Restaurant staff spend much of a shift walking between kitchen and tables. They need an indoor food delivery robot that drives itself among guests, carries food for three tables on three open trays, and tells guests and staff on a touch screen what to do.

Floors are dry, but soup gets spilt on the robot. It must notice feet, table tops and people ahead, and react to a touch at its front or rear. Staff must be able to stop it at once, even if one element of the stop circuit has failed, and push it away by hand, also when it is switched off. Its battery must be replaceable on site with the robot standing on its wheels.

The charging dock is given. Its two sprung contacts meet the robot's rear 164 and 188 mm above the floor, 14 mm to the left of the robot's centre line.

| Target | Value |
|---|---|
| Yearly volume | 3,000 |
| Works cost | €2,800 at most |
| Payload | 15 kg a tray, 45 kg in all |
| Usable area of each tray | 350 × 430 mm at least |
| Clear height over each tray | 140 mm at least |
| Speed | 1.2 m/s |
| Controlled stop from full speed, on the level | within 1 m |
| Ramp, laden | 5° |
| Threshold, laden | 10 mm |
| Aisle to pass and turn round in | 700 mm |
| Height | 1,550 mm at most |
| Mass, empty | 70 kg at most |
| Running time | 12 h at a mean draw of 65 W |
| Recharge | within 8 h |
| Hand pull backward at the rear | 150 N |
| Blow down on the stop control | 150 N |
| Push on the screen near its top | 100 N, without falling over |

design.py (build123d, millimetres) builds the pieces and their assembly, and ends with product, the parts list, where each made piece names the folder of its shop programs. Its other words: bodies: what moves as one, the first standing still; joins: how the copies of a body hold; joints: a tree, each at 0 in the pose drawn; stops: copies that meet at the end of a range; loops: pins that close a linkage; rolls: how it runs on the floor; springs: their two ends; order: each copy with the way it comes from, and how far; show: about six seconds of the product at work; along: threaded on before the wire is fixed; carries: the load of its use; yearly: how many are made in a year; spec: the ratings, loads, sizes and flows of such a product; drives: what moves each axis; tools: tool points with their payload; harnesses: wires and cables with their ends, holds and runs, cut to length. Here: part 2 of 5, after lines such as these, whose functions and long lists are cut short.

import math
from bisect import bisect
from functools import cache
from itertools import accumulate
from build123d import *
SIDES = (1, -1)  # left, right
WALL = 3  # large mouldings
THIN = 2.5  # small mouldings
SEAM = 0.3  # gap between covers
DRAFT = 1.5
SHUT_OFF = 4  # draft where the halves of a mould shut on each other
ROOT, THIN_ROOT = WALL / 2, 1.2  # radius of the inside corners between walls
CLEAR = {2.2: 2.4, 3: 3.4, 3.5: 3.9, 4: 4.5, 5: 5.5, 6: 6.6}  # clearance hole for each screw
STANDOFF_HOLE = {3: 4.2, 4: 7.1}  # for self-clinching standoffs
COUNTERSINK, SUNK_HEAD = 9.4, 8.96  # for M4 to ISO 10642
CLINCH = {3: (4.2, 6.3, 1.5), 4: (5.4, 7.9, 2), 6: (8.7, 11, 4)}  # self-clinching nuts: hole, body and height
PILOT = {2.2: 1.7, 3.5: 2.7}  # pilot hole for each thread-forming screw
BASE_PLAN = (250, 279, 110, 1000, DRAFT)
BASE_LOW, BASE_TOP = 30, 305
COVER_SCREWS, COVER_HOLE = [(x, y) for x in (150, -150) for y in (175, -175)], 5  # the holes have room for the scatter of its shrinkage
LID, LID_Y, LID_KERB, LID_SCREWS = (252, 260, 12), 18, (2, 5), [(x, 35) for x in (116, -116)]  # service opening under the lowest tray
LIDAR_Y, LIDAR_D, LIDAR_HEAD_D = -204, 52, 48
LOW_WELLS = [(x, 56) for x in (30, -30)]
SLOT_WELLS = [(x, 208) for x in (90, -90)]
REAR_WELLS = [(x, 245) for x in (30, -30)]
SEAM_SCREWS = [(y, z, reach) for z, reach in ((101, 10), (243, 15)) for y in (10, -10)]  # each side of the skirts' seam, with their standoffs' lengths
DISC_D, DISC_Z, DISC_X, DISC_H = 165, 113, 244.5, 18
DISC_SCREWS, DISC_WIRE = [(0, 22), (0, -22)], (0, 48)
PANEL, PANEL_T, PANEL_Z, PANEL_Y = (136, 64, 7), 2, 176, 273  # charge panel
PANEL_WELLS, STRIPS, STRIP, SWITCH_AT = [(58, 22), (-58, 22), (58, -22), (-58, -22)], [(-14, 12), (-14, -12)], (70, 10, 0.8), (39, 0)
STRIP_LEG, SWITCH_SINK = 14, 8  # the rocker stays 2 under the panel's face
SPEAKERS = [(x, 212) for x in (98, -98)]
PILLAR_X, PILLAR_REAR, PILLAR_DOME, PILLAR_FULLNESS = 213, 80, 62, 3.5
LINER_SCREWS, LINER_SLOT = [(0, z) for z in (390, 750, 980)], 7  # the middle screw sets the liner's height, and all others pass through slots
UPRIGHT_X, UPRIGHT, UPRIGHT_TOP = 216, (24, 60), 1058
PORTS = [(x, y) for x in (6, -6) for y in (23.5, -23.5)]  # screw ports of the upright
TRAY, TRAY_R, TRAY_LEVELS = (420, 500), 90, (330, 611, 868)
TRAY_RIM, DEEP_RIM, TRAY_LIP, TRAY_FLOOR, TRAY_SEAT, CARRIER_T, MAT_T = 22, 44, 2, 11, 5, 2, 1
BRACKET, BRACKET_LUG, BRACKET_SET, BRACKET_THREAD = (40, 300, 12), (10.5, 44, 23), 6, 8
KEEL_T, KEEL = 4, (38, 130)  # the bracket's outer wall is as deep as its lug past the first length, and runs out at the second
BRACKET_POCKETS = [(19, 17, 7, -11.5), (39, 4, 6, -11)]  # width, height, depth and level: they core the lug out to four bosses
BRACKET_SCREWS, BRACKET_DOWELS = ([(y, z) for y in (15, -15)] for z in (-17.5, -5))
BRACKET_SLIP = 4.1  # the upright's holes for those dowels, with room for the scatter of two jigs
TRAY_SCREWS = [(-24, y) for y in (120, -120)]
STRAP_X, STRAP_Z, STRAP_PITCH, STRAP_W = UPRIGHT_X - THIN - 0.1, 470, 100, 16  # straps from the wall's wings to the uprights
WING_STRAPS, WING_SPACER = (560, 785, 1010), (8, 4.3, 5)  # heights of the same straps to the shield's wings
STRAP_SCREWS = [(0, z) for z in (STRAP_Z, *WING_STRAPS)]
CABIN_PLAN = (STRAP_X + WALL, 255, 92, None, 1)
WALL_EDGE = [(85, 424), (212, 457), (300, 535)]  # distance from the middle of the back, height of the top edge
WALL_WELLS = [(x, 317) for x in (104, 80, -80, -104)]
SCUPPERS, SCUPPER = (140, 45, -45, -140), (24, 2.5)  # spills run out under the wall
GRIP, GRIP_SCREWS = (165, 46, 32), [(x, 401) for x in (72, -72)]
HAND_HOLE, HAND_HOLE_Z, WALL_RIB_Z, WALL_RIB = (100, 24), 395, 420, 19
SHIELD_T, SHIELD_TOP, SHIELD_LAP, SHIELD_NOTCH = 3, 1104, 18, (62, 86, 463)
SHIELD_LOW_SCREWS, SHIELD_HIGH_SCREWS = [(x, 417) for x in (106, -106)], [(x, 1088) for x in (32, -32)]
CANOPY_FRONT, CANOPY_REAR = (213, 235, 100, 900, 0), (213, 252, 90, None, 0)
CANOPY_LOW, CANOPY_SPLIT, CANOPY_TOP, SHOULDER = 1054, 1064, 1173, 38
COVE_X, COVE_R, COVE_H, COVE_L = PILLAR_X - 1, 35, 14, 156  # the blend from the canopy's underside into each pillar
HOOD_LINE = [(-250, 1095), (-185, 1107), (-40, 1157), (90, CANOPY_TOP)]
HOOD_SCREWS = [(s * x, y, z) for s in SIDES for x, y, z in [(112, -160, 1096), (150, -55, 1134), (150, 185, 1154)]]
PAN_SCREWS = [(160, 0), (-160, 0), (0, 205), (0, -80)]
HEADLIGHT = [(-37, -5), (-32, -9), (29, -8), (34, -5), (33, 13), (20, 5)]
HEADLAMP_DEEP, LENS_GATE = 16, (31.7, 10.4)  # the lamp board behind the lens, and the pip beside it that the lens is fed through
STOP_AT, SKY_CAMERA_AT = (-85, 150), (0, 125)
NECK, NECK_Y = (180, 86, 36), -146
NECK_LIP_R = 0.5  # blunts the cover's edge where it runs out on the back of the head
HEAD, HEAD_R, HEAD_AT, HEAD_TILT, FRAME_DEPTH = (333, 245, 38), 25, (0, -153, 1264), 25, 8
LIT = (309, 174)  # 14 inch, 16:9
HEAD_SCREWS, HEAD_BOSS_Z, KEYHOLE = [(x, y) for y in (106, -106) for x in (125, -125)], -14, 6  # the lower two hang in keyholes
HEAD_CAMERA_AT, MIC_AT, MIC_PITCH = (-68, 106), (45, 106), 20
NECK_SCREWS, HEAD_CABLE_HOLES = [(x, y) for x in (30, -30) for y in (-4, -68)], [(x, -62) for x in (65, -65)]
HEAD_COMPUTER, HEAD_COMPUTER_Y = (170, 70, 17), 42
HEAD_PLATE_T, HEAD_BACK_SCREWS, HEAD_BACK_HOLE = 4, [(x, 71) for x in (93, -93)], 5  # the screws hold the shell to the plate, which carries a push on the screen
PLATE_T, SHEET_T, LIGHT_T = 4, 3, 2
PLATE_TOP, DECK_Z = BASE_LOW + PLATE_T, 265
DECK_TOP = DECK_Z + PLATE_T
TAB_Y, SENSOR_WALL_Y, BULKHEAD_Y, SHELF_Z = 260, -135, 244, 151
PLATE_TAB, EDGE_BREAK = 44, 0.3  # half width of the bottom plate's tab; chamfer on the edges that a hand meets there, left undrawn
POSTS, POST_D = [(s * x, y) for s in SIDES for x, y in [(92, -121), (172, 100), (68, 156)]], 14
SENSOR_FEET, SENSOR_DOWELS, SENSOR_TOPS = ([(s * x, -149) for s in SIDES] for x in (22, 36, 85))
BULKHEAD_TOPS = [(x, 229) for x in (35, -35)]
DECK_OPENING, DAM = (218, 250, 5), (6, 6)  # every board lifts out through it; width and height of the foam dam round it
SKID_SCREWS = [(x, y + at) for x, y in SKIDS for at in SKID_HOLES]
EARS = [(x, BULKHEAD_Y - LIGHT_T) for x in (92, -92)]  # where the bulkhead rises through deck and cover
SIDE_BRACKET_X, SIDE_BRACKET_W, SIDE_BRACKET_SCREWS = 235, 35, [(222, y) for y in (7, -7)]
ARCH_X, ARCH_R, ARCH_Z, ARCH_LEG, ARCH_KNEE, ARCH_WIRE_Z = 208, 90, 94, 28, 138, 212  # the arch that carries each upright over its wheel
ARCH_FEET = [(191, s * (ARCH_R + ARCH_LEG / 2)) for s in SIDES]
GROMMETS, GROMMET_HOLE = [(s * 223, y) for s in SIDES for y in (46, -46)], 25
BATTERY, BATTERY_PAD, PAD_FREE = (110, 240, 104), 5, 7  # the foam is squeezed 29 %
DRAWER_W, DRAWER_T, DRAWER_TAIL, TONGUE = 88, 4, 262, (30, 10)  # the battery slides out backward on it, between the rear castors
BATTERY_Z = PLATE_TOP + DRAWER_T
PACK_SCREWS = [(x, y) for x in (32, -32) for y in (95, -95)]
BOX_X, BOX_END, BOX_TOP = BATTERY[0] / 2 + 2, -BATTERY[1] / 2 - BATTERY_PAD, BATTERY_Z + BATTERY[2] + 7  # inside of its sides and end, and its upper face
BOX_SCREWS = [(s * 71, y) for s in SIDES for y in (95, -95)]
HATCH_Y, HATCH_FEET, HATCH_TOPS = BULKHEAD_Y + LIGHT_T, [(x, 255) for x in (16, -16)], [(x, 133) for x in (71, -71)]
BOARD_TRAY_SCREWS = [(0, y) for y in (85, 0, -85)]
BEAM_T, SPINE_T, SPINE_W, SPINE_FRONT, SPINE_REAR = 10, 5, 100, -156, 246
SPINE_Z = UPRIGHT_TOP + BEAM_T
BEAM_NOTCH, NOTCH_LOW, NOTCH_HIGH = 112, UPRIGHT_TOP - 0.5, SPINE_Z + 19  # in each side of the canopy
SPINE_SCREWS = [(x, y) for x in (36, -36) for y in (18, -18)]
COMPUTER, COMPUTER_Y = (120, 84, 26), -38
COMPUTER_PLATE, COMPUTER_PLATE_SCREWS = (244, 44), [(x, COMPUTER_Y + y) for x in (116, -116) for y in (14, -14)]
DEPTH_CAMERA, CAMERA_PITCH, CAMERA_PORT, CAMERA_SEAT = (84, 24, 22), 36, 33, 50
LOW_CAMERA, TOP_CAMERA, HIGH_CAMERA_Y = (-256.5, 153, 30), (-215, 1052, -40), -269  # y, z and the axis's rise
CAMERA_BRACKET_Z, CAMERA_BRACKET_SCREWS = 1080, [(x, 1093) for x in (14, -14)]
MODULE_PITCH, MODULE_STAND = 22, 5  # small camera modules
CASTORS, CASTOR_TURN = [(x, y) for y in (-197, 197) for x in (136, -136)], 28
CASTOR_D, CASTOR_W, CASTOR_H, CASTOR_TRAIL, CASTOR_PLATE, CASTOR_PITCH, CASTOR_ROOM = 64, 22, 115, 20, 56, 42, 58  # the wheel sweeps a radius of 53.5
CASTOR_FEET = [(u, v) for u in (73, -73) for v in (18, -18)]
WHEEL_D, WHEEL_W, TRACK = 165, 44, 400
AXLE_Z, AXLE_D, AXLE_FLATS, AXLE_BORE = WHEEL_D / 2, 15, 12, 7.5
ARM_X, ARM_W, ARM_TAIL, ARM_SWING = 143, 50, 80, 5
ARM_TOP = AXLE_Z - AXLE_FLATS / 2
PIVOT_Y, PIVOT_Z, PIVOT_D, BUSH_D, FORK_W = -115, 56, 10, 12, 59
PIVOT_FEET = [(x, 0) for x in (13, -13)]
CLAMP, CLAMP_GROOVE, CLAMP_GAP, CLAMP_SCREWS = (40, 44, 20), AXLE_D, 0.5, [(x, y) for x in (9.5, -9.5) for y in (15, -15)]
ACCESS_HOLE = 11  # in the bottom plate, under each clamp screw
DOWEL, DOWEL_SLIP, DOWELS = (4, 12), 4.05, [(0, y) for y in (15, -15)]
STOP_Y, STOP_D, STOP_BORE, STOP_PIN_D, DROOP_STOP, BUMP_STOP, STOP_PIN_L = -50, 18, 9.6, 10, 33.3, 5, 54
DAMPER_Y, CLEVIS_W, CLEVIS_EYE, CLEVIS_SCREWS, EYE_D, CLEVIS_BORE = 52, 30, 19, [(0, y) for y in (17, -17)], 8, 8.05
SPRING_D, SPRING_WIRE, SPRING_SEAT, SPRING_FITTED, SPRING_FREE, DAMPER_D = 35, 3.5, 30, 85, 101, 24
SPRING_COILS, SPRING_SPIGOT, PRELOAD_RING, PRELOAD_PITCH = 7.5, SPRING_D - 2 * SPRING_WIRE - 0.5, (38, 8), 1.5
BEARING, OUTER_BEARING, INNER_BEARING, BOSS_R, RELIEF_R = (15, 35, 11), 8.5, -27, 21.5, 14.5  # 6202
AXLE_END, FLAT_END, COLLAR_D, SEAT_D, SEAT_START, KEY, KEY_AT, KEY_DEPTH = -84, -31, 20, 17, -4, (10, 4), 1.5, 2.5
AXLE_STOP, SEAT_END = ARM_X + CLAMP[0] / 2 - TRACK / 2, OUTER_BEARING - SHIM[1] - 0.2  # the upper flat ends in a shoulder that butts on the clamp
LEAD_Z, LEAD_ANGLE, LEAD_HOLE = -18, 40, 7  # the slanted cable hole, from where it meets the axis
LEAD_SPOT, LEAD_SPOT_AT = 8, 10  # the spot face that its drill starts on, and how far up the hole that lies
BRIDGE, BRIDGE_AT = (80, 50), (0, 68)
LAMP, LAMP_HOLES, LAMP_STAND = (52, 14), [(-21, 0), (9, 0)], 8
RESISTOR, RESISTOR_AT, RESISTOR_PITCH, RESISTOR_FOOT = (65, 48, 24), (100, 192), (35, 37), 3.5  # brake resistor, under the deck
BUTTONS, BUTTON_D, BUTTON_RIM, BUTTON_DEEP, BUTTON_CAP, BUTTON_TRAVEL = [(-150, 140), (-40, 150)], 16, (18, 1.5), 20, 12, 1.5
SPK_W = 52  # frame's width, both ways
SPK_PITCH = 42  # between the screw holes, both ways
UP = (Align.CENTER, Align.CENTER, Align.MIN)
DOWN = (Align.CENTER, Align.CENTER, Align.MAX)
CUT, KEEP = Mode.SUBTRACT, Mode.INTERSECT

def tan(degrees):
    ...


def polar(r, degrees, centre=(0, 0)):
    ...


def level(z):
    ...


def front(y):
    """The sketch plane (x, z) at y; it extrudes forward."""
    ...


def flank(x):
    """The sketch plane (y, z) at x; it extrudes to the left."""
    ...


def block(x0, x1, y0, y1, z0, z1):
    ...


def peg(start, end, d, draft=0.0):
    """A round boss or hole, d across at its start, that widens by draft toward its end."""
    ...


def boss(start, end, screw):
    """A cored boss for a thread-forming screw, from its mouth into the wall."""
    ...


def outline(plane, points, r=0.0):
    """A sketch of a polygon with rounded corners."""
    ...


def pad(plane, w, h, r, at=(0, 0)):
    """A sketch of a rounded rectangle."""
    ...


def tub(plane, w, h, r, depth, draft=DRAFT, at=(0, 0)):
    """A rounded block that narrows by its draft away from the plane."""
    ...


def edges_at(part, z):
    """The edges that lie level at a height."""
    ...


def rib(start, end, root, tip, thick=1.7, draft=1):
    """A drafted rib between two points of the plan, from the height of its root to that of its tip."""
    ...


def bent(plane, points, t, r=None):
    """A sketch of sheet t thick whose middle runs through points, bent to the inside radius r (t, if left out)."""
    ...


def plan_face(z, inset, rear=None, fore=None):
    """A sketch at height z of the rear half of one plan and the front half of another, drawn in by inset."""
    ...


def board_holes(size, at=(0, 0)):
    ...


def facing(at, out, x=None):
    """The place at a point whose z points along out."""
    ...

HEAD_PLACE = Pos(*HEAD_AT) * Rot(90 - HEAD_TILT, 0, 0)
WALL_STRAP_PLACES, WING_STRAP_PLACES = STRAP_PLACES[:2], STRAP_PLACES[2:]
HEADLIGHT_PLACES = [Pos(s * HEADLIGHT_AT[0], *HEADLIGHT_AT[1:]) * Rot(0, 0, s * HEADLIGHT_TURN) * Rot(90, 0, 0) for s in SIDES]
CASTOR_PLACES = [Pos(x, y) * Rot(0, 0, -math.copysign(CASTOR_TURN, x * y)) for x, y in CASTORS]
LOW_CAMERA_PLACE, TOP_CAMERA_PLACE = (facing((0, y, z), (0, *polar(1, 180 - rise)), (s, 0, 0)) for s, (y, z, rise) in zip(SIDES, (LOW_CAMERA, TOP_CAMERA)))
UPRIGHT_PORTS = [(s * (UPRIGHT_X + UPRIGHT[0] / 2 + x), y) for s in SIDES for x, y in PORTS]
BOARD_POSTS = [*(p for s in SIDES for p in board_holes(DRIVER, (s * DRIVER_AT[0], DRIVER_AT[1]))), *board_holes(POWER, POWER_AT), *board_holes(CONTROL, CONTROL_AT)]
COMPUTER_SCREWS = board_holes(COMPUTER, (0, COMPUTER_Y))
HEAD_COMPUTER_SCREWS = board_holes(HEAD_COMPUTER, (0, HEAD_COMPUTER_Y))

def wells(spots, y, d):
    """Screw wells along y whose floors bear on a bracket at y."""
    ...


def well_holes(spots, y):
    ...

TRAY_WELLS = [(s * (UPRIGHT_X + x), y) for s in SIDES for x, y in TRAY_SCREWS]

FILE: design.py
@cache
def make_tray_carrier():
    with BuildPart() as carrier:
        extrude(pad(Plane.XY, TRAY[0] - 7, TRAY[1] - 7, TRAY_R - 3.5), amount=CARRIER_T)
        with Locations(*TRAY_WELLS):
            Hole(CLEAR[4] / 2)
    return carrier.part


@cache
def make_tray_mat():
    with BuildPart() as mat:
        extrude(pad(Plane.XY, TRAY[0] - 16, TRAY[1] - 16, TRAY_R - 8), amount=MAT_T)
    return mat.part


@cache
def bracket_body(d):
    """A tray bracket: x = 0 on the upright, z = 0 under the tray."""
    w, l, h = BRACKET
    outer = d * KEEL_T / THIN
    with BuildPart() as body:
        add(tub(Plane.XY, w - d - outer, l - 2 * d, 18 - d, d - h, 3, (-BRACKET_SET - (w - d + outer) / 2, 0)))
        fillet(body.edges().group_by(Axis.Z)[0], 4 - d)
    return body.part


def bracket_pins():
    """The lug's cored holes: two for the screws, and two leads for the dowels."""
    return [peg((-BRACKET_LUG[0], y, z), (1, y, z), d, 2) for d, spots in [(CLEAR[5] - 0.2, BRACKET_SCREWS), (DOWEL[0] - 1.4, BRACKET_DOWELS)] for y, z in spots]


@cache
def bracket_casting():
    t, l, h = BRACKET_LUG
    full, end = KEEL
    with BuildPart() as bracket:
        add(bracket_body(0))
        with BuildPart():  # lug and keel
            for z in (0, -h):
                lean = -z * tan(DRAFT)
                face = 0.3 - BRACKET_SET - lean
                side = [(0, l / 2 - lean), (face, l / 2 - lean), (face, end - lean), (lean - t, end - lean)]
                with BuildSketch(level(z)) as plan:
                    Polygon(*[(x, s * y) for s in SIDES for x, y in side[::s]], align=None)
                    fillet(plan.vertices().group_by(Axis.X)[1].filter_by_position(Axis.Y, -full, full), 3)
            loft()
            extrude(outline(Plane.YZ, [(s * y, z) for s in SIDES for y, z in [(end + 1, 1), (end + 1, -BRACKET[2] - 0.5), (full, -h - 1)][::s]]), amount=2 * t, both=True, mode=KEEP)
        add(bracket_body(THIN), mode=CUT)
        add([rib((1.5 - BRACKET_SET - BRACKET[0], y), (-BRACKET_SET - 1.5, y), -10, -1, THIN, 3) for y in (-70, -22, 22, 70)])
        add([peg((x, y, 0), (x, y, -10), 8.5, 3) - peg((x, y, 0), (x, y, -10), 3, -1) for x, y in TRAY_SCREWS])
        add([tub(flank(0), wide, high, 1.5, -deep, 3, (0, z)) for wide, high, deep, z in BRACKET_POCKETS], mode=CUT)
        add(bracket_pins(), mode=CUT)
    return bracket.part


@cache
def make_tray_bracket():
    with BuildPart() as bracket:
        add(bracket_casting())
        add([tapped_blind((x, y, 0), (0, 0, -1), 4, BRACKET_THREAD) for x, y in TRAY_SCREWS], mode=CUT)
        add([peg((0, y, z), (-BRACKET_LUG[0] - 1, y, z), DOWEL[0]) for y, z in BRACKET_DOWELS], mode=CUT)
    return bracket.part


@cache
def wall_body(d):
    with BuildPart() as body:
        extrude(plan_face(BASE_TOP - 50, d, CABIN_PLAN), amount=350, dir=(0, 0, 1))
        add(wells(WALL_WELLS, BULKHEAD_Y, d), mode=CUT)
    return body.part


@cache
def above_wall(drop):
    """All that lies over the rear wall's top edge, which sweeps up from the grip to the pillars."""
    edge = [(r, z - drop) for r, z in WALL_EDGE]
    with BuildPart() as sky:
        with BuildSketch(front(CABIN_PLAN[1])):
            with BuildLine():
                ThreePointArc(*edge)
                Polyline(edge[-1], (edge[-1][0], 700), (0, 700), (0, edge[0][1]), edge[0])
            make_face()
        revolve(axis=Axis((0, CABIN_PLAN[1], 0), (0, 0, 1)))
    return sky.part


@cache
def rear_wall_blank():
    back = CABIN_PLAN[1]
    with BuildPart() as wall:
        add(wall_body(0))
        add(wall_body(WALL), mode=CUT)
        add(block(-300, 300, PILLAR_REAR + 0.5, 300, BASE_TOP + 0.1, 560), mode=KEEP)
        add([above_wall(0), *well_holes(WALL_WELLS, BULKHEAD_Y)], mode=CUT)
        add([peg((x, back - 12, z), (x, back - 1, z), 7.4, 1) for x, z in SHIELD_LOW_SCREWS])
        add([peg((x, back, z), (x, back - 12, z), PILOT[3.5] + 0.1, -0.5) for x, z in SHIELD_LOW_SCREWS], mode=CUT)
        with BuildSketch(front(back + 1)):  # hand hole
            with Locations((0, HAND_HOLE_Z)):
                RectangleRounded(*HAND_HOLE, 11)
            with Locations(*GRIP_SCREWS):
                Circle(CLEAR[3.5] / 2)
            with Locations(*[(x, BASE_TOP) for x in SCUPPERS]):
                RectangleRounded(SCUPPER[0], 2 * SCUPPER[1], 1.5)
        extrude(amount=12, mode=CUT)
        add(tub(front(back - THIN), 380, 2.2, 0.5, WALL_RIB + WALL - THIN, 1, (0, WALL_RIB_Z)) & wall_body(WALL / 2))  # takes the fingers' pull to the corners
    return wall.part


@cache
def make_rear_wall():
    with BuildPart() as wall:
        add(rear_wall_blank())
        add([place * peg((STRAP_PITCH, 0, 1), (STRAP_PITCH, 0, -WALL - 1), CLEAR[4]) for place in WALL_STRAP_PLACES], mode=CUT)
    return wall.part


@cache
def make_wall_strap():
    with BuildPart() as strap:
        with BuildSketch():
            with Locations((STRAP_PITCH / 2, 0)):
                RectangleRounded(STRAP_PITCH + STRAP_W, STRAP_W, 6)
            SlotOverall(CLEAR[4] + 2, CLEAR[4], mode=CUT)
            with Locations((STRAP_PITCH, 0)):
                Circle(CLINCH[4][0] / 2, mode=CUT)
        extrude(amount=SHEET_T)
    return strap.part


@cache
def grip_body(d):
    with BuildPart() as body:
        add(tub(Plane.XY, GRIP[0] - 2 * d, GRIP[1] - 2 * d, 6 - d, GRIP[2] - d))
        fillet(body.edges().group_by(Axis.Z)[-1], 4 - d)
    return body.part


def grip_notches():
    """Where the rear wall's rib passes."""
    low = WALL_RIB_Z - GRIP_SCREWS[0][1] - 1.8
    return [tub(level(-1), 16, 12, 2, WALL_RIB + 1.4, SHUT_OFF, (s * (GRIP[0] / 2 - 1), low + 5)) for s in SIDES]


@cache
def make_grip():
    with BuildPart() as grip:
        add(grip_body(0))
        add([grip_body(THIN), *grip_notches()], mode=CUT)
        add([boss((x, 0, 0), (x, 0, GRIP[2] - 1), 3.5) for x, _ in GRIP_SCREWS])
    return grip.part


def under_shield(s, x, y, r):
    """What lies under one side of the shield's lower edge, which laps the rear wall's and is square to the sheet."""
    centre = (x - r, y - r)
    stations = [*(((u, centre[1]), 90) for u in (70, 90, 110)), *((centre, a) for a in range(90, -1, -15)), *(((centre[0], v), 0) for v in (140, 110, 75))]
    spans = [math.dist(polar(r, a, at), (0, y)) for at, a in stations]
    heights = [sum(z * math.prod((span - q) / (p - q) for q, _ in WALL_EDGE if q != p) for p, z in WALL_EDGE) - SHIELD_LAP for span in spans]
    rails = [Edge.make_spline([Vector(s * polar(r + w, a, at)[0], polar(r + w, a, at)[1], z) for (at, a), z in zip(stations, heights)], parameters=spans) for w in (-SHIELD_T, SHIELD_T)]
    return Solid.extrude(Face.make_surface_from_curves(*rails), (0, 0, -150))


@cache
def make_shield():
    half_w, back, corner, _, _ = CABIN_PLAN
    x, y = half_w + SEAM + SHIELD_T / 2, back + SHIELD_T / 2
    top, foot, high = SHIELD_NOTCH
    low = WALL_EDGE[0][1] - SHIELD_LAP
    with BuildPart() as shield:
        extrude(bent(level(low - 5), [(x, PILLAR_REAR + 1), (x, y), (-x, y), (-x, PILLAR_REAR + 1)], SHIELD_T, corner), amount=SHIELD_TOP - low + 5, dir=(0, 0, 1))
        add([under_shield(s, x, y, corner + SHIELD_T / 2) for s in SIDES], mode=CUT)
        extrude(outline(front(back + 10), [(-foot - 8, low - 20), (foot + 8, low - 20), (top, high), (-top, high)], 10), amount=20, dir=(0, -1, 0), mode=CUT)
        add([peg((x, back - 1, z), (x, back + 5, z), CLEAR[4]) for x, z in SHIELD_LOW_SCREWS + SHIELD_HIGH_SCREWS], mode=CUT)
        add([peg((-x - 2, STRAP_PITCH, z), (x + 2, STRAP_PITCH, z), 5) for z in WING_STRAPS], mode=CUT)  # with room for the sheet to swell
    return shield.part


def canopy_walls(d, z0, z1, way):
    """The canopy's plan between two heights, with draft away from the split: way is 1 for the hood, -1 for the pan."""
    with BuildPart() as walls:
        loft([plan_face(z, d + way * (z - CANOPY_SPLIT) * tan(DRAFT), CANOPY_REAR, CANOPY_FRONT) for z in (z0, z1)], ruled=True)
    return walls.part


@cache
def hood_body(d):
    line = [(y + d * lean, z - d) for (y, z), lean in zip(HOOD_LINE, (0.1, 0.1, 0.1, 0))]
    with BuildPart() as body:
        add(canopy_walls(d, CANOPY_SPLIT - 20, CANOPY_TOP + 10, 1))
        with BuildSketch(flank(0)):
            with BuildLine():
                Spline(*line, tangents=[(1, 0.17), (1, 0)])
                Polyline(line[-1], (300, CANOPY_TOP - d), (300, 1000), (line[0][0], 1000), line[0])
            make_face()
        extrude(amount=250, both=True, mode=KEEP)
        fillet([e for e in body.edges() if e.bounding_box().min.Z > CANOPY_SPLIT and e.bounding_box().size.X < 380], SHOULDER - d)
        split(bisect_by=level(CANOPY_SPLIT))
    return body.part


@cache
def pan_body(d):
    foot = CANOPY_LOW - COVE_H + d
    with BuildPart() as body:
        add(canopy_walls(d, CANOPY_LOW + d, CANOPY_SPLIT, -1))
        fillet(body.edges().group_by(Axis.Z)[0], 8 - d)
        with BuildPart():  # coves
            add(tub(level(CANOPY_SPLIT), 2 * CANOPY_REAR[0], COVE_L - 2 * d, 1, foot - CANOPY_SPLIT, 1))
            add(canopy_walls(d, foot, CANOPY_SPLIT, -1), mode=KEEP)
            extrude(pad(Plane.XZ, 2 * (COVE_X + d), 4 * COVE_R + 2 * d, COVE_R + d, (0, CANOPY_LOW - 2 * COVE_R)), amount=COVE_L, both=True, mode=CUT)
    return body.part


def pan_wells(d):
    """Screw wells that rise to the hood's bosses, the cross beam and the neck bracket."""
    tops = HOOD_SCREWS + [(x, y, SPINE_Z if y else UPRIGHT_TOP) for x, y in PAN_SCREWS]
    return [peg((x, y, z - WALL + d), (x, y, CANOPY_LOW + d / 2), 9 + 1.5 * d, 1) for x, y, z in tops]


def headlight_zone(gap, s=1):
    """A headlight's outline, drawn through the canopy's wall, in the headlight's own frame."""
    with BuildPart() as zone:
        with BuildSketch(level(-20)):
            add(outline(Plane.XY, [(s * u, v) for u, v in HEADLIGHT[::s]], 1))
            if gap:
                offset(amount=gap)
        extrude(amount=30, dir=(0, 0, 1))
    return zone.part


def headlight_cuts():
    return [place * headlight_zone(0.15, s) for place, s in zip(HEADLIGHT_PLACES, SIDES)]


def beam_notches(end):
    """The notches for the cross beam and the cables, which narrow from the canopy's split to their end."""
    start = CANOPY_SPLIT + math.copysign(1, CANOPY_SPLIT - end)
    return [tub(level(start), 4 * WALL, BEAM_NOTCH, 2.5, end - start, SHUT_OFF, (s * COVE_X, 0)) for s in SIDES]


def standoff_notches():
    with BuildPart() as notches:
        for x, z in SHIELD_HIGH_SCREWS:
            low, high, half = CANOPY_SPLIT - 6, z + 5, 4.2
            wide = half + (high - low) * tan(SHUT_OFF)
            extrude(outline(front(260), [(x - wide, low), (x + wide, low), (x + half, high), (x - half, high)], 3), amount=20, dir=(0, -1, 0))
    return notches.solids()


@cache
def neck_body(d):
    w, l, r = NECK
    return tub(level(1090), w - 2 * d, l - 2 * d, r - d, 195, 1, (0, NECK_Y))


@cache
def make_hood():
    ceiling = CANOPY_TOP - WALL
    with BuildPart() as hood:
        add(hood_body(0))
        add(neck_body(THIN + 0.2) & Pos(0, 0, 5) * hood_body(0))  # collar that locates the neck cover
        add([hood_body(WALL), neck_body(2 * THIN)], mode=CUT)
        with BuildPart():
            add([boss((x, y, z), (x, y, z + 24), 3.5) for x, y, z in HOOD_SCREWS])
            x, y = STOP_AT  # ribs that carry a blow on the stop button
            for start, end in [*(((-205, v), (205, v)) for v in (y - 45, y + 22)), *(((u, y - 45), (u, 245)) for u in (x - 22, x + 22))]:
                add(rib(start, end, ceiling + 1, ceiling - 14, 1.8))
            add(hood_body(WALL / 2), mode=KEEP)
        x, y = SKY_CAMERA_AT
        add([boss((x + s * MODULE_PITCH / 2, y, ceiling - MODULE_STAND), (x + s * MODULE_PITCH / 2, y, ceiling + 1), 2.2) for s in SIDES])
        add(beam_notches(NOTCH_HIGH) + headlight_cuts(), mode=CUT)
        for at, d in ((SKY_CAMERA_AT, 8.5), (STOP_AT, 22.3), *((at, 16.2) for at in BUTTONS)):  # 22.3 and 16.2: panel holes to IEC 60947-5-1
            add(peg((*at, ceiling - 1), (*at, CANOPY_TOP + 1), d), mode=CUT)
        add(standoff_notches(), mode=CUT)
    return hood.part


@cache
def make_canopy_pan():
    with BuildPart() as pan:
        add(pan_body(0))
        add(pan_body(WALL), mode=CUT)
        add(pan_wells(WALL))
        fillet(edges_at(pan, CANOPY_LOW + WALL).filter_by(lambda e: e.is_closed and abs(e.arc_center.Y) > 1), ROOT)  # roots of the tall wells
        fillet(edges_at(pan, CANOPY_LOW - COVE_H + WALL).filter_by(lambda e: e.length > COVE_L / 3), ROOT)  # inside the coves
        add(pan_wells(0), mode=CUT)
        add([rib((x, y0), (x, y1), CANOPY_LOW + 2, CANOPY_SPLIT - 1) for x in (-175, -80, 80, 175) for y0, y1 in ((-150, -34), (34, 200))])
        add(beam_notches(NOTCH_LOW) + headlight_cuts(), mode=CUT)
        for d, spots in [(CLEAR[3.5], [(x, y) for x, y, _ in HOOD_SCREWS]), (CLEAR[4], PAN_SCREWS)]:
            add([peg((x, y, CANOPY_LOW), (x, y, CANOPY_TOP), d) for x, y in spots], mode=CUT)
        extrude(pad(level(CANOPY_LOW - 1), DEPTH_CAMERA[0] + 1, 35, 4, (0, TOP_CAMERA[0] + 8)), amount=6, mode=CUT)
    return pan.part


@cache
def headlight_body(d):
    with BuildPart() as body:
        add([HEADLIGHT_PLACES[0].inverse() * half(d) & block(-80, 80, -50, 50, -22, 20) for half in (hood_body, pan_body)])
    return body.part


def headlamp_place(s):
    """The face of the lamp board behind a headlight."""
    return Pos(s * 7, -1, -HEADLAMP_DEEP) * Rot(0, 0, 90 + s * 97)


@cache
def make_left_headlight():
    with BuildPart() as lens:
        add(headlight_body(0))
        add(headlight_body(WALL), mode=CUT)
        add(headlight_zone(0), mode=KEEP)
        with BuildPart():
            add([headlamp_place(1) * boss((u, v, 0), (u, v, 18), 2.2) for u, v in LAMP_HOLES])
            add(peg((*LENS_GATE, -HEADLAMP_DEEP), (*LENS_GATE, 2), 2, 1))
            add(headlight_body(WALL / 2), mode=KEEP)
    return lens.part


@cache
def make_right_headlight():
    with BuildPart() as lens:
        mirror(make_left_headlight(), Plane.YZ)
    return lens.part


@cache
def head_body(d):
    """The back of the head, in the head's frame: z = 0 is the screen."""
    w, h, t = HEAD
    with BuildPart() as body:
        add(tub(level(-FRAME_DEPTH), w - 2 * d, h - 2 * d, HEAD_R - d, FRAME_DEPTH - t + d, 2))
        fillet(body.edges().group_by(Axis.Z)[0], 21 - d)
    return body.part


def head_wells(d):
    floor, w = HEAD_BOSS_Z - 2 + d, 8 + 2 * d
    return [*(peg((x, y, floor), (x, y, -HEAD[2] - 1), w, 1) for x, y in HEAD_SCREWS[:2]),
            *(tub(level(floor), w, w + KEYHOLE, w / 2 - 0.5, -HEAD[2] - 1 - floor, -1, (x, y + KEYHOLE / 2)) for x, y in HEAD_SCREWS[2:])]


@cache
def make_neck_cover():
    with BuildPart() as neck:
        add(neck_body(0))
        split(bisect_by=Plane(HEAD_PLACE).offset(-FRAME_DEPTH - 2), keep=Keep.BOTTOM)
        add([neck_body(THIN), Pos(0, 0, 0.05) * hood_body(0), HEAD_PLACE * head_body(-0.05)], mode=CUT)
        fillet(neck.edges().sort_by(Axis.Z)[-1], NECK_LIP_R)
    return neck.part


@cache
def make_head_shell():
    with BuildPart() as shell:
        add(head_body(0) - head_wells(0))
        add(head_body(WALL) - head_wells(2), mode=CUT)
        with BuildSketch(level(-FRAME_DEPTH)):
            with Locations(*HEAD_SCREWS[:2]):
                Circle(CLEAR[3.5] / 2)
            with Locations(*[(x, y + KEYHOLE / 2) for x, y in HEAD_SCREWS[2:]]):
                SlotCenterToCenter(KEYHOLE, CLEAR[3.5], rotation=90)
                with Locations((0, KEYHOLE / 2)):
                    Circle(3.7)
            with Locations(*NECK_SCREWS):
                Circle(CLEAR[5] / 2)
            with Locations(*HEAD_BACK_SCREWS):
                Circle(HEAD_BACK_HOLE / 2)
            with Locations(*HEAD_CABLE_HOLES):
                RectangleRounded(24, 52, 8)
            with Locations((0, 88)):
                with GridLocations(9, 0, 19, 1):
                    SlotOverall(16, 3, rotation=90)  # vents
        extrude(amount=-HEAD[2], mode=CUT)
    return shell.part


@cache
def frame_body(d):
    with BuildPart() as body:
        add(tub(level(-FRAME_DEPTH), HEAD[0] - 2 * d, HEAD[1] - 2 * d, HEAD_R - d, FRAME_DEPTH - d, 2))
        fillet(body.edges().group_by(Axis.Z)[-1], 3.5 - d)
    return body.part


@cache
def make_screen_frame():
    with BuildPart() as frame:
        add(frame_body(0))
        add(frame_body(WALL), mode=CUT)
        add([boss((x, y, HEAD_BOSS_Z), (x, y, -1), 3.5) for x, y in HEAD_SCREWS])
        x, y = HEAD_CAMERA_AT
        add([boss((x + s * MODULE_PITCH / 2, y, -WALL - MODULE_STAND), (x + s * MODULE_PITCH / 2, y, -1), 2.2) for s in SIDES])
        with BuildSketch():
            RectangleRounded(LIT[0] + 0.6, LIT[1] + 0.6, 1)
            with Locations(HEAD_CAMERA_AT):
                Circle(4.25)
            with Locations(MIC_AT):
                with GridLocations(MIC_PITCH, 0, 6, 1):
                    Circle(0.75)
        extrude(amount=-WALL, mode=CUT)
    return frame.part


# ---------------------------------------------------------------- chassis and frame

def on_floor(places, spots):
    return [tuple((place * Pos(*spot)).position)[:2] for place in places for spot in spots]


def both_arms(y, spots=((0, 0),)):
    return [(s * ARM_X + u, y + v) for s in SIDES for u, v in spots]

@cache
def make_bottom_plate():
    tab, root = PLATE_TAB, TAB_Y - 2 * PLATE_T - 4
    middle, y = BASE_LOW + PLATE_T / 2, PLATE_T / 2 - TAB_Y
    with BuildPart() as plate:
        with BuildSketch(level(BASE_LOW)):
            add(plan_face(0, 16, BASE_PLAN, BASE_PLAN))
            with Locations(*CASTORS):
                Circle(CASTOR_ROOM, mode=CUT)
            with Locations(*[(u + math.copysign(9, u), v + math.copysign(CASTOR_ROOM, v)) for u, v in CASTORS]):  # they open to the rim
                Rectangle(70, 50, mode=CUT)
            with Locations(*[(s * (TRACK / 2 + 22), 0) for s in SIDES]):
                RectangleRounded(100, WHEEL_D - 9, 8, mode=CUT)
            with Locations((0, -root - 20)):  # reliefs beside the tab
                RectangleRounded(2 * (tab + 5), 40, 2, mode=CUT)
        extrude(amount=PLATE_T)
        extrude(bent(flank(0), [(1 - root, middle), (y, middle), (y, 68)], PLATE_T), amount=tab, both=True)  # carries the front skirt
        add([peg((x, -TAB_Y, z), (x, -root, z), 4) for x, z in LOW_WELLS], mode=CUT)
        with Locations(*POSTS, *both_arms(STOP_Y), *both_arms(PIVOT_Y, PIVOT_FEET), *on_floor(CASTOR_PLACES, CASTOR_FEET), *[(s * x, y) for s in SIDES for x, y in ARCH_FEET]):
            Hole(CLEAR[6] / 2)
        with Locations(*both_arms(0, CLAMP_SCREWS)):  # a motor is unbolted through these
            Hole(ACCESS_HOLE / 2)
        with Locations(*BOX_SCREWS, *HATCH_FEET, *SKID_SCREWS, *SENSOR_FEET, *SENSOR_DOWELS):
            Hole(4 / 2)
    return plate.part


def camera_screws(y):
    return [(s * CAMERA_PITCH / 2, y) for s in SIDES]


HIGH_CAMERA_SCREWS = camera_screws(HIGH_CAMERA_Y + DEPTH_CAMERA[2] / 2)
LIDAR_FEET = [polar(19, a) for a in (90, 210, 330)]
LIDAR_SCREWS = [(x, LIDAR_Y + y) for x, y in LIDAR_FEET]
SPEAKER_SCREWS = [(x + i * SPK_PITCH / 2, z + k * SPK_PITCH / 2) for x, z in SPEAKERS for i in SIDES for k in SIDES]
CASTOR_SCREWS = [(i * CASTOR_PITCH / 2, k * CASTOR_PITCH / 2) for i in SIDES for k in SIDES]
RESISTOR_SCREWS = [(RESISTOR_AT[0] + i * RESISTOR_PITCH[0] / 2, RESISTOR_AT[1] + k * RESISTOR_PITCH[1] / 2) for i in SIDES for k in SIDES]


@cache
def make_deck():
    with BuildPart() as deck:
        with BuildSketch(level(DECK_Z)):
            add(plan_face(0, 7, BASE_PLAN, BASE_PLAN))
            for x, y, w, l, r in [(0, LID_Y, *DECK_OPENING), (0, -195, 150, 64, 20), *[(*at, 46, 7, 2) for at in EARS]]:
                with Locations((x, y)):
                    RectangleRounded(w, l, r, mode=CUT)
        extrude(amount=PLATE_T)
        for d, spots in [(GROMMET_HOLE, GROMMETS), (CLEAR[6], POSTS + UPRIGHT_PORTS + both_arms(DAMPER_Y, CLEVIS_SCREWS)), (CLEAR[3], HIGH_CAMERA_SCREWS),
                         (CLEAR[4], SENSOR_TOPS + BULKHEAD_TOPS + [(s * x, y) for s in SIDES for x, y in SIDE_BRACKET_SCREWS]),
                         (4, COVER_SCREWS + LID_SCREWS + COMPUTER_PLATE_SCREWS + RESISTOR_SCREWS)]:
            with Locations(*spots):
                Hole(d / 2)
    return deck.part


@cache
def make_deck_dam():
    """What gets past the top cover runs off the deck's rim, and not on to the boards."""
    w, l = COMPUTER_PLATE[0] + 4, DECK_OPENING[1]
    with BuildPart() as dam:
        with BuildSketch():
            RectangleRounded(w + 2 * DAM[0], l + 2 * DAM[0], 5 + DAM[0])
            RectangleRounded(w, l, 5, mode=CUT)
        extrude(amount=DAM[1])
    return dam.part


@cache
def make_computer_plate():
    half, arm = (v / 2 for v in COMPUTER_PLATE)
    side = [(COMPUTER[0] / 2 + 3, -COMPUTER[1] / 2 - 2), (half, -arm), (half, arm), (COMPUTER[0] / 2 + 3, COMPUTER[1] / 2 + 2)]
    with BuildPart() as plate:
        extrude(outline(Plane.XY, [(s * x, COMPUTER_Y + y) for s in SIDES for x, y in side[::s]], 5), amount=LIGHT_T, dir=(0, 0, 1))
        with Locations(*COMPUTER_SCREWS, *COMPUTER_PLATE_SCREWS):
            Hole(CLEAR[4] / 2)
    return plate.part


def tapped_blind(at, along, d, depth):
    """A blind thread at its major diameter, with the tap drill's hole and point beyond it."""
    pitch = {3: 0.5, 4: 0.7, 5: 0.8, 6: 1}[d]
    core, floor = (d - pitch) / 2, depth + 3 * pitch
    with BuildPart() as hole:
        revolve(outline(Plane.XZ, [(0, 0), (d / 2, 0), (d / 2, depth), (core, depth), (core, floor), (0, floor + 0.6 * core)]), Axis.Z)
    return facing(at, along) * hole.part


POST_L, POST_THREAD = DECK_Z - PLATE_TOP, 15


@cache
def make_post():
    with BuildPart() as post:
        Cylinder(POST_D / 2, POST_L, align=UP)
        chamfer(post.edges().filter_by(GeomType.CIRCLE), 0.5)
        add([tapped_blind((0, 0, 0), (0, 0, 1), 6, POST_THREAD), tapped_blind((0, 0, POST_L), (0, 0, -1), 6, POST_THREAD)], mode=CUT)
    return post.part


@cache
def make_castor_bracket():
    foot, top, leg = PLATE_TOP + SHEET_T / 2, CASTOR_H + SHEET_T / 2, CASTOR_ROOM + SHEET_T / 2
    toe = CASTOR_FEET[0][0] + 9
    with BuildPart() as bracket:
        extrude(bent(Plane.XZ, [(-toe, foot), (-leg, foot), (-leg, top), (leg, top), (leg, foot), (toe, foot)], SHEET_T), amount=CASTOR_PLATE / 2 + 2, both=True)
        fillet(bracket.edges().filter_by(Axis.Z).filter_by(lambda e: abs(e.center().X) > toe - 0.1), 8)
        with Locations(*CASTOR_FEET, *CASTOR_SCREWS):
            Hole(CLEAR[6] / 2)
    return bracket.part


@cache
def make_battery_box():
    side, end, top, foot = BOX_X + LIGHT_T / 2, BOX_END - LIGHT_T / 2, BOX_TOP - LIGHT_T / 2, PLATE_TOP + LIGHT_T / 2
    toe = BOX_SCREWS[0][0] + 9
    with BuildPart() as box:
        extrude(bent(Plane.XZ, [(-toe, foot), (-side, foot), (-side, top), (side, top), (side, foot), (toe, foot)], LIGHT_T), amount=-end - 6, both=True)
        extrude(bent(Plane.YZ, [(end, PLATE_TOP + 0.5), (end, top), (0, top)], LIGHT_T), amount=side - 15, both=True)
        with Locations(*BOX_SCREWS):
            Hole(CLEAR[4] / 2)
        with Locations(*BOARD_TRAY_SCREWS):
            Hole(CLINCH[4][0] / 2)
        with Locations((0, end, BATTERY_Z + 0.4)):  # holds the drawer's tongue down
            Box(TONGUE[0] + 0.8, 2 * LIGHT_T, 2 * DRAWER_T, align=DOWN, mode=CUT)
        with BuildSketch(Plane.YZ):
            with Locations(*[(y, 90) for y in (-20, 0, 20, 40, 60)]):
                SlotOverall(60, 8, rotation=90)  # vents
        extrude(amount=toe, both=True, mode=CUT)
    return box.part


@cache
def drawer_blank():
    half, nose = TONGUE[0] / 2, -BATTERY[1] / 2
    side = [(half - 3, nose - TONGUE[1]), (half, nose - TONGUE[1] + 3), (half, nose), (DRAWER_W / 2, nose), (DRAWER_W / 2, DRAWER_TAIL)]
    with BuildPart() as drawer:
        extrude(outline(Plane.XY, [(s * x, y) for s in SIDES for x, y in side[::s]], 2), amount=DRAWER_T, dir=(0, 0, 1))
        extrude(pad(Plane.XY, 60, 24, 10, (0, BULKHEAD_Y - 22)), amount=DRAWER_T, mode=CUT)  # for the fingers
        with Locations(*HATCH_FEET):
            Hole(CLEAR[4] / 2)
    return drawer.part


@cache
def make_battery_drawer():
    with BuildPart() as drawer:
        add(drawer_blank())
        with Locations(*[Pos(*at) * Rot(180, 0, 0) for at in PACK_SCREWS]):
            CounterSinkHole(CLEAR[4] / 2, COUNTERSINK / 2, counter_sink_angle=90)
    return drawer.part


@cache
def make_battery_hatch():
    """It clamps the drawer's tail, ties the bulkhead to the bottom plate and carries the rear skirt's lower screws."""
    y, foot, (x, z) = HATCH_Y - LIGHT_T / 2, BATTERY_Z + LIGHT_T / 2, HATCH_TOPS[0]
    head = [(DRAWER_W / 2, z - 40), (x - 9, z - 8), (x + 8, z - 8), (x + 8, z + 8)]
    with BuildPart() as hatch:
        extrude(bent(Plane.YZ, [(DRAWER_TAIL, foot), (y, foot), (y, z)], LIGHT_T), amount=DRAWER_W / 2, both=True)
        extrude(outline(front(HATCH_Y), [(s * u, v) for s in SIDES for u, v in head[::s]]), amount=LIGHT_T, dir=(0, -1, 0))
        add([peg((*at, foot - 2), (*at, foot + 2), CLEAR[4]) for at in HATCH_FEET], mode=CUT)
        add([peg((u, y - 2, v), (u, y + 2, v), d) for d, spots in [(CLEAR[4], HATCH_TOPS), (CLINCH[4][0], LOW_WELLS)] for u, v in spots], mode=CUT)
    return hatch.part


@cache
def make_battery_pad():
    with BuildPart() as foam:
        extrude(pad(Plane.XY, 70, 25, 5), amount=PAD_FREE)
    return foam.part


@cache
def make_board_tray():
    with BuildPart() as tray_plate:
        extrude(pad(Plane.XY, 226, 254, 6, (0, 19)), amount=LIGHT_T)
        with Locations(*BOARD_TRAY_SCREWS):
            Hole(CLEAR[4] / 2)
        with Locations(*BOARD_POSTS):
            Hole(STANDOFF_HOLE[3] / 2)
    return tray_plate.part


@cache
def make_sensor_bracket():
    """Dowelled to the bottom plate, and screwed to the deck by both its ears."""
    y, foot, shelf, top = SENSOR_WALL_Y + SHEET_T / 2, PLATE_TOP + SHEET_T / 2, SHELF_Z - SHEET_T / 2, DECK_Z - SHEET_T / 2
    (x, z), half, wide = SLOT_WELLS[0], 44, 30
    outer = SENSOR_TOPS[0][0] + wide / 2
    ear = [(half - 1, 50), (half + 8, 50), (outer, 120), (outer, z + 10), (outer - wide, z + 10), (half + 4, SHELF_Z), (half + 4, SHELF_Z - 10), (half - 1, SHELF_Z - 10)]
    seat, tip = ((LOW_CAMERA_PLACE * Pos(0, v, -DEPTH_CAMERA[2] - SHEET_T / 2)).position for v in (0, -9))
    knee = tip.Y + (shelf - tip.Z) * tan(LOW_CAMERA[2])
    with BuildPart() as bracket:
        extrude(bent(Plane.YZ, [(y - 24, foot), (y, foot), (y, shelf), (knee, shelf), (tip.Y, tip.Z)], SHEET_T), amount=half, both=True)
        add([block(s * CAMERA_SEAT / 2, s * half, tip.Y - 5, knee + 6, tip.Z - 5, SHELF_Z) for s in SIDES], mode=CUT)  # the camera's plug passes beside its seat
        for s in SIDES:
            extrude(outline(front(SENSOR_WALL_Y), [(s * u, v) for u, v in ear]), amount=SHEET_T, dir=(0, 1, 0))
            extrude(bent(flank(s * SENSOR_TOPS[0][0]), [(y, z), (y, top), (y - 24, top)], SHEET_T), amount=wide / 2, both=True)
        add([peg((x, y - 2, z), (x, y + 2, z), CLINCH[4][0]) for x, z in SLOT_WELLS], mode=CUT)
        for spots, height, d in [(SENSOR_FEET, foot, CLEAR[4]), (SENSOR_DOWELS, foot, DOWEL_SLIP), (SENSOR_TOPS, top, CLINCH[4][0]), (LIDAR_SCREWS, shelf, CLEAR[3]), (SENSOR_FEET, shelf, 10)]:  # 10: for the driver
            add([peg((*at, height - 2), (*at, height + 2), d) for at in spots], mode=CUT)
        add([peg((u, y - 2, v), (u, y + 2, v), 12) for u, v in camera_screws(seat.Z - (y - seat.Y) * tan(LOW_CAMERA[2]))], mode=CUT)  # likewise
        add([LOW_CAMERA_PLACE * peg((*at, -DEPTH_CAMERA[2]), (*at, -DEPTH_CAMERA[2] - SHEET_T), CLEAR[3]) for at in camera_screws(0)], mode=CUT)
    return bracket.part


@cache
def make_rear_bulkhead():
    """It hangs from the deck; the battery passes between its legs."""
    y, top, half = BULKHEAD_Y - LIGHT_T / 2, DECK_Z - LIGHT_T / 2, 44
    tip, lintel, wide, (x, z) = WALL_WELLS[0][1] + 8, BATTERY_Z + BATTERY[2] + 3, SPEAKERS[0][0] + SPK_W / 2 + 4, HATCH_TOPS[0]
    side = [(x - 11, lintel), (x - 11, z - 8), (x + 11, z - 8), (wide, 175), (wide, DECK_Z - 10), (112, DECK_Z - 10), (112, tip), (72, tip), (72, DECK_Z - 10)]
    with BuildPart() as bulkhead:
        extrude(outline(front(BULKHEAD_Y), [(s * u, v) for s in SIDES for u, v in side[::s]]), amount=LIGHT_T, dir=(0, -1, 0))
        extrude(bent(Plane.YZ, [(y, lintel), (y, top), (y - 24, top)], LIGHT_T), amount=half, both=True)
        with BuildSketch(front(BULKHEAD_Y)):
            with Locations((0, PANEL_Z)):
                RectangleRounded(108, 36, 6)
                with Locations(*PANEL_WELLS):
                    Circle(CLINCH[3][0] / 2)
            with Locations(*SPEAKERS):
                Circle(24)
            with Locations(*SPEAKER_SCREWS):
                Circle(CLINCH[3][0] / 2)
            with Locations(*REAR_WELLS, *WALL_WELLS, *HATCH_TOPS):
                Circle(CLINCH[4][0] / 2)
        extrude(amount=LIGHT_T, mode=CUT)
        add([peg((*at, top - 2), (*at, top + 2), CLINCH[4][0]) for at in BULKHEAD_TOPS], mode=CUT)
    return bulkhead.part


@cache
def make_wheel_arch():
    """A web on edge from the upright's foot down to the bottom plate, before and behind the wheel."""
    x, foot, top = ARCH_X + PLATE_T / 2, PLATE_TOP + PLATE_T / 2, DECK_Z - PLATE_T / 2
    half, neck = ARCH_R + ARCH_LEG, UPRIGHT[1] / 2
    side = [(half, 0), (half, ARCH_KNEE), (neck, ARCH_KNEE + half - neck), (neck, BASE_TOP)]
    with BuildPart() as web:
        extrude(bent(Plane.XZ, [(ARCH_FEET[0][0] - 10, foot), (x, foot), (x, top), (UPRIGHT_X + UPRIGHT[0] + 2, top)], PLATE_T), amount=half, both=True)
        with BuildSketch(Plane.YZ):
            add(outline(Plane.XY, [(s * y, z) for s in SIDES for y, z in side[::s]], 12))
            SlotCenterToCenter(2 * ARCH_Z, 2 * ARCH_R, rotation=90, mode=CUT)
            with Locations((0, ARCH_WIRE_Z)):
                Circle(GROMMET_HOLE / 2, mode=CUT)
        extrude(amount=300, mode=KEEP)
        for d, z, spots in [(CLINCH[6][0], foot, ARCH_FEET), (CLEAR[6], top, UPRIGHT_PORTS[:4]), (4, top, SIDE_BRACKET_SCREWS)]:
            add([peg((*at, z - PLATE_T), (*at, z + PLATE_T), d) for at in spots], mode=CUT)
    return web.part


@cache
def make_side_bracket():
    """It lies behind the skirts' seam, and carries both their edges and the side disc."""
    x, top = SIDE_BRACKET_X - PLATE_T / 2, DECK_Z - 1.5 * PLATE_T
    holes = [*((0, DISC_Z + z, 3) for _, z in DISC_SCREWS), (0, DISC_Z + DISC_WIRE[1], 12), *((y, z, STANDOFF_HOLE[4]) for y, z, _ in SEAM_SCREWS)]
    with BuildPart() as bracket:
        extrude(bent(Plane.XZ, [(SIDE_BRACKET_SCREWS[0][0] - 6, top), (x, top), (x, DISC_Z - 32)], PLATE_T), amount=SIDE_BRACKET_W / 2, both=True)
        with Locations(*[(*at, top) for at in SIDE_BRACKET_SCREWS]):
            Hole(CLEAR[4] / 2)
        add([peg((x - PLATE_T, y, z), (x + PLATE_T, y, z), d) for y, z, d in holes], mode=CUT)
    return bracket.part


UPRIGHT_L, UPRIGHT_THREAD, UPRIGHT_WEB = UPRIGHT_TOP - DECK_TOP, 19, 8
UPRIGHT_TAPS = [*((y, level_z + z - DECK_TOP, 5) for level_z in TRAY_LEVELS for y, z in BRACKET_SCREWS), *((y, z - DECK_TOP, 4) for y, z in LINER_SCREWS + STRAP_SCREWS)]
UPRIGHT_DOWELS = [(y, level_z + z - DECK_TOP, BRACKET_SLIP) for level_z in TRAY_LEVELS for y, z in BRACKET_DOWELS]


def upright_section():
    w, l = UPRIGHT
    with BuildSketch() as section:
        RectangleRounded(w, l, 2)
        with BuildSketch(mode=CUT):
            with Locations(((UPRIGHT_WEB - WALL) / 2, 0)):
                RectangleRounded(w - UPRIGHT_WEB - WALL, 2 * PORTS[0][1] - 10, 1)
            with Locations(*PORTS):
                Circle(5 / 2)
    return section.sketch


@cache
def make_upright():
    with BuildPart() as upright:
        extrude(upright_section(), amount=UPRIGHT_L)
        with Locations(*[(x, y, z) for x, y in PORTS for z in (0, UPRIGHT_L)]):
            Cylinder(6 / 2, 2 * UPRIGHT_THREAD, mode=CUT)
        add([peg((-UPRIGHT[0] / 2, y, z), (0, y, z), d) for y, z, d in UPRIGHT_TAPS + UPRIGHT_DOWELS], mode=CUT)
    return upright.part


BEAM = (2 * (UPRIGHT_X + UPRIGHT[0] + 3), 66, BEAM_T)


@cache
def make_cross_beam():
    with BuildPart() as beam:
        Box(*BEAM, align=UP)
        for d, spots in [(CLEAR[6], UPRIGHT_PORTS), (6, SPINE_SCREWS), (4, PAN_SCREWS[:2])]:
            with Locations(*spots):
                Hole(d / 2)
    return beam.part


@cache
def make_neck_bracket():
    z, fore, aft = SPINE_Z + SPINE_T / 2, SPINE_FRONT + SPINE_T / 2, SPINE_REAR - SPINE_T / 2
    tip = (HEAD_PLACE * Pos(0, NECK_SCREWS[0][1] + 12, -HEAD[2] - SPINE_T / 2)).position
    knee = tip.Z - (tip.Y - fore) / tan(HEAD_TILT)
    with BuildPart() as bracket:
        extrude(bent(Plane.YZ, [(aft, SHIELD_TOP), (aft, z), (fore, z), (fore, knee), (tip.Y, tip.Z)], SPINE_T, 1.5 * SPINE_T), amount=SPINE_W / 2, both=True)
        with BuildSketch(level(SPINE_Z)):
            for d, spots in [(CLEAR[6], SPINE_SCREWS), (4, PAN_SCREWS[2:]), (STANDOFF_HOLE[3], board_holes(BRIDGE, BRIDGE_AT))]:
                with Locations(*spots):
                    Circle(d / 2)
            with Locations((0, 148)):
                RectangleRounded(60, 84, 15)
        extrude(amount=SPINE_T, mode=CUT)
        add([peg((x, aft - 3, z), (x, aft + 3, z), STANDOFF_HOLE[4]) for x, z in SHIELD_HIGH_SCREWS], mode=CUT)
        add([HEAD_PLACE * peg((x, y, -HEAD[2] + 1), (x, y, -HEAD[2] - 6), 5) for x, y in NECK_SCREWS], mode=CUT)
        add([peg((x, fore - 3, z), (x, fore + 3, z), 4) for x, z in CAMERA_BRACKET_SCREWS], mode=CUT)
    return bracket.part


TOP_CAMERA_SCREWS = [TOP_CAMERA_PLACE * facing((x, -DEPTH_CAMERA[1] / 2 - LIGHT_T, z), (0, -1, 0)) for x, z in camera_screws(-DEPTH_CAMERA[2] / 2)]


@cache
def make_camera_bracket():
    y, z = SPINE_FRONT - LIGHT_T / 2, CAMERA_BRACKET_Z
    tip = (TOP_CAMERA_PLACE * Pos(0, -(DEPTH_CAMERA[1] + LIGHT_T) / 2, -4)).position
    knee = tip.Y - (z - tip.Z) / tan(TOP_CAMERA[2])
    with BuildPart() as bracket:
        extrude(bent(Plane.YZ, [(tip.Y, tip.Z), (knee, z), (y, z), (y, CAMERA_BRACKET_SCREWS[0][1] + 7)], LIGHT_T), amount=CAMERA_SEAT / 2, both=True)
        add([peg((u, y - 2, v), (u, y + 2, v), CLEAR[4]) for u, v in CAMERA_BRACKET_SCREWS], mode=CUT)
        add([place * peg((0, 0, 0), (0, 0, -LIGHT_T), CLEAR[3]) for place in TOP_CAMERA_SCREWS], mode=CUT)
    return bracket.part


@cache
def make_head_plate():
    x, low, high, stem = HEAD_BACK_SCREWS[0][0] + 8, HEAD_COMPUTER_Y - HEAD_COMPUTER[1] / 2 - 3, HEAD_COMPUTER_Y + HEAD_COMPUTER[1] / 2 + 2, NECK_SCREWS[0][0] + 14
    with BuildPart() as plate:
        extrude(outline(Plane.XY, [(s * u, v) for s in SIDES for u, v in [(stem, -80), (stem, low), (x, low), (x, high)][::s]], 5), amount=HEAD_PLATE_T, dir=(0, 0, 1))
        with Locations(*NECK_SCREWS):
            Hole(CLEAR[5] / 2)
        with Locations(*HEAD_COMPUTER_SCREWS):
            Hole(STANDOFF_HOLE[3] / 2)
        with Locations(*HEAD_BACK_SCREWS):
            Hole(CLINCH[4][0] / 2)
    return plate.part


@cache
def make_charge_strip():
    length, width, t = STRIP
    x = (length - t) / 2
    with BuildPart() as strip:
        extrude(bent(Plane.XZ, [(-x, -STRIP_LEG), (-x, t / 2), (x, t / 2), (x, -STRIP_LEG)], t), amount=6.3 / 2, both=True)  # 6.3 x 0.8 tabs to DIN 46244
        extrude(pad(Plane.XY, length - 7, width, 1), amount=t)
    return strip.part


# ---------------------------------------------------------------- suspension

def fork(width, length, eye, eye_d, feet):
    """A bent U that stands on z = 0, with a pin's hole along x."""
    x, rim = (width - SHEET_T) / 2, eye_d / 2 + 6
    with BuildPart() as part:
        extrude(bent(Plane.XZ, [(-x, eye + rim), (-x, SHEET_T / 2), (x, SHEET_T / 2), (x, eye + rim)], SHEET_T), amount=length / 2, both=True)
        fillet(part.edges().filter_by(Axis.X).group_by(Axis.Z)[-1], 12)
        add(peg((-width, 0, eye), (width, 0, eye), eye_d), mode=CUT)
        with Locations(*feet):
            Hole(CLEAR[6] / 2)
    return part.part


@cache
def make_pivot_bracket():
    return fork(FORK_W, 32, PIVOT_Z - PLATE_TOP, PIVOT_D, PIVOT_FEET)


@cache
def make_clevis():
    return fork(CLEVIS_W, 50, CLEVIS_EYE, CLEVIS_BORE, CLEVIS_SCREWS)


@cache
def make_swing_arm():
    x, web, nose = (ARM_W - SHEET_T) / 2, ARM_TOP - SHEET_T / 2, PIVOT_Y - 14
    with BuildPart() as arm:
        extrude(bent(front(ARM_TAIL), [(-x, PIVOT_Z - 13), (-x, web), (x, web), (x, PIVOT_Z - 13)], SHEET_T), amount=ARM_TAIL - nose, dir=(0, -1, 0))
        fillet(arm.edges().filter_by(Axis.X).group_by(Axis.Z)[0].group_by(Axis.Y)[0], 12)
        extrude(outline(Plane.YZ, [(PIVOT_Y + 20, PIVOT_Z - 14), (STOP_Y, ARM_TOP - 22), (ARM_TAIL + 1, ARM_TOP - 18), (ARM_TAIL + 1, PIVOT_Z - 14)]), amount=ARM_W, both=True, mode=CUT)
        add(peg((-ARM_W, PIVOT_Y, PIVOT_Z), (ARM_W, PIVOT_Y, PIVOT_Z), BUSH_D), mode=CUT)
        with BuildSketch(level(ARM_TOP)):
            with Locations(*CLAMP_SCREWS, *[(u, DAMPER_Y + v) for u, v in CLEVIS_SCREWS]):
                Circle(CLEAR[6] / 2)
            with Locations(*DOWELS):
                Circle(DOWEL_SLIP / 2)
            with Locations((0, STOP_Y)):
                SlotOverall(STOP_PIN_D + 8, STOP_PIN_D + 1.5, rotation=90)
        extrude(amount=-SHEET_T, mode=CUT)
    return arm.part


PIN_D, PIN_HEAD, PIN_GROOVE, PIN_L = PIVOT_D - 0.04, (14, 2.5), (9.6, 1.1, FORK_W + 0.3), FORK_W + 4  # groove to DIN 471
PIN_KNURL = PIVOT_D + 0.06  # pressed into the bracket's outer leg, so that only the bushes turn


@cache
def make_pivot_pin():
    r, groove = PIN_D / 2, PIN_GROOVE[2]
    with BuildPart() as pin:
        revolve(outline(Plane.XZ, [(0, -PIN_HEAD[1]), (PIN_HEAD[0] / 2, -PIN_HEAD[1]), (PIN_HEAD[0] / 2, 0), (PIN_KNURL / 2, 0), (PIN_KNURL / 2, SHEET_T - 0.3), (r, SHEET_T),
                                   (r, groove), (PIN_GROOVE[0] / 2, groove), (PIN_GROOVE[0] / 2, groove + PIN_GROOVE[1]),
                                   (r, groove + PIN_GROOVE[1]), (r, PIN_L - 0.8), (r - 0.8, PIN_L), (0, PIN_L)]), Axis.Z)
    return pin.part


@cache
def make_stop_pin():
    with BuildPart() as pin:
        Cylinder(STOP_PIN_D / 2, STOP_PIN_L, align=UP)
        chamfer(pin.edges().group_by(Axis.Z)[0], 0.5)
        with Locations((0, 0, STOP_PIN_L)):
            Cylinder(STOP_D / 2, SHEET_T, align=UP)
        add(tapped_blind((0, 0, 0), (0, 0, 1), 6, POST_THREAD), mode=CUT)
    return pin.part


def sleeve(outer, inner, length):
    with BuildPart() as part:
        Cylinder(outer / 2, length, align=UP)
        Hole(inner / 2)
    return part.part


@cache
def make_droop_stop():
    return sleeve(STOP_D, STOP_BORE, DROOP_STOP)


@cache
def make_bump_stop():
    return sleeve(STOP_D, STOP_BORE, BUMP_STOP)


@cache
def make_spring():
    return sleeve(SPRING_D, SPRING_D - 2 * SPRING_WIRE, SPRING_FITTED)


@cache
def make_preload_ring():
    with BuildPart() as ring:
        Cylinder(PRELOAD_RING[0] / 2, PRELOAD_RING[1], align=UP)
        Cylinder(SPRING_SPIGOT / 2, SPRING_WIRE, align=DOWN)  # spigot inside the spring
        Hole(DAMPER_D / 2)
    return ring.part


@cache
def make_axle_clamp():
    with BuildPart() as clamp:
        Box(*CLAMP, align=UP)
        Box(CLAMP[0], CLAMP_GROOVE, AXLE_FLATS - CLAMP_GAP, align=UP, mode=CUT)
        with Locations(*CLAMP_SCREWS):
            Hole(6 / 2)
        with Locations(*DOWELS):
            Hole(DOWEL[0] / 2)
    return clamp.part


# ---------------------------------------------------------------- hub motor

AXLE_TIP, COLLAR_START, SHANK_D = OUTER_BEARING + BEARING[2], INNER_BEARING + BEARING[2], AXLE_D - 0.1
JOURNAL_D, STATOR_FIT = AXLE_D - 0.01, SEAT_D + 0.04  # g6, as the inner rings stand still and slide on; and u6


@cache
def make_axle():
    r, shank = JOURNAL_D / 2, SHANK_D / 2
    with BuildPart() as axle:
        revolve(outline(Plane.XZ, [(AXLE_BORE / 2, AXLE_END), (shank - 0.5, AXLE_END), (shank, AXLE_END + 0.5), (shank, INNER_BEARING - 2), (r, INNER_BEARING - 1), (r, COLLAR_START), (COLLAR_D / 2, COLLAR_START),
                                   (COLLAR_D / 2, SEAT_START), (STATOR_FIT / 2, SEAT_START), (STATOR_FIT / 2, SEAT_END - 0.5), (STATOR_FIT / 2 - 0.5, SEAT_END), (r, SEAT_END), (r, AXLE_TIP - 0.5), (r - 0.5, AXLE_TIP), (0, AXLE_TIP),
                                   (0, LEAD_Z + 2 + AXLE_BORE / 2 * tan(20)), (AXLE_BORE / 2, LEAD_Z + 2)]), Axis.Z)
        add([block(-9, 9, s * AXLE_FLATS / 2, s * 9, AXLE_END, end) for s, end in zip(SIDES, (AXLE_STOP, FLAT_END))], mode=CUT)
        with BuildSketch(front(SEAT_D / 2 + 1)):  # keyway to DIN 6885
            with Locations((0, KEY_AT)):
                SlotOverall(*KEY, rotation=90)
        extrude(amount=KEY_DEPTH + 1, mode=CUT)
        add(peg((0, 0, LEAD_Z), (25 * tan(LEAD_ANGLE), 0, LEAD_Z + 25), LEAD_HOLE), mode=CUT)
        with Locations(Pos(0, 0, LEAD_Z) * Rot(0, LEAD_ANGLE, 0) * Pos(0, 0, LEAD_SPOT_AT)):
            Cylinder(LEAD_SPOT / 2, COLLAR_D, align=UP, mode=CUT)
    return axle.part
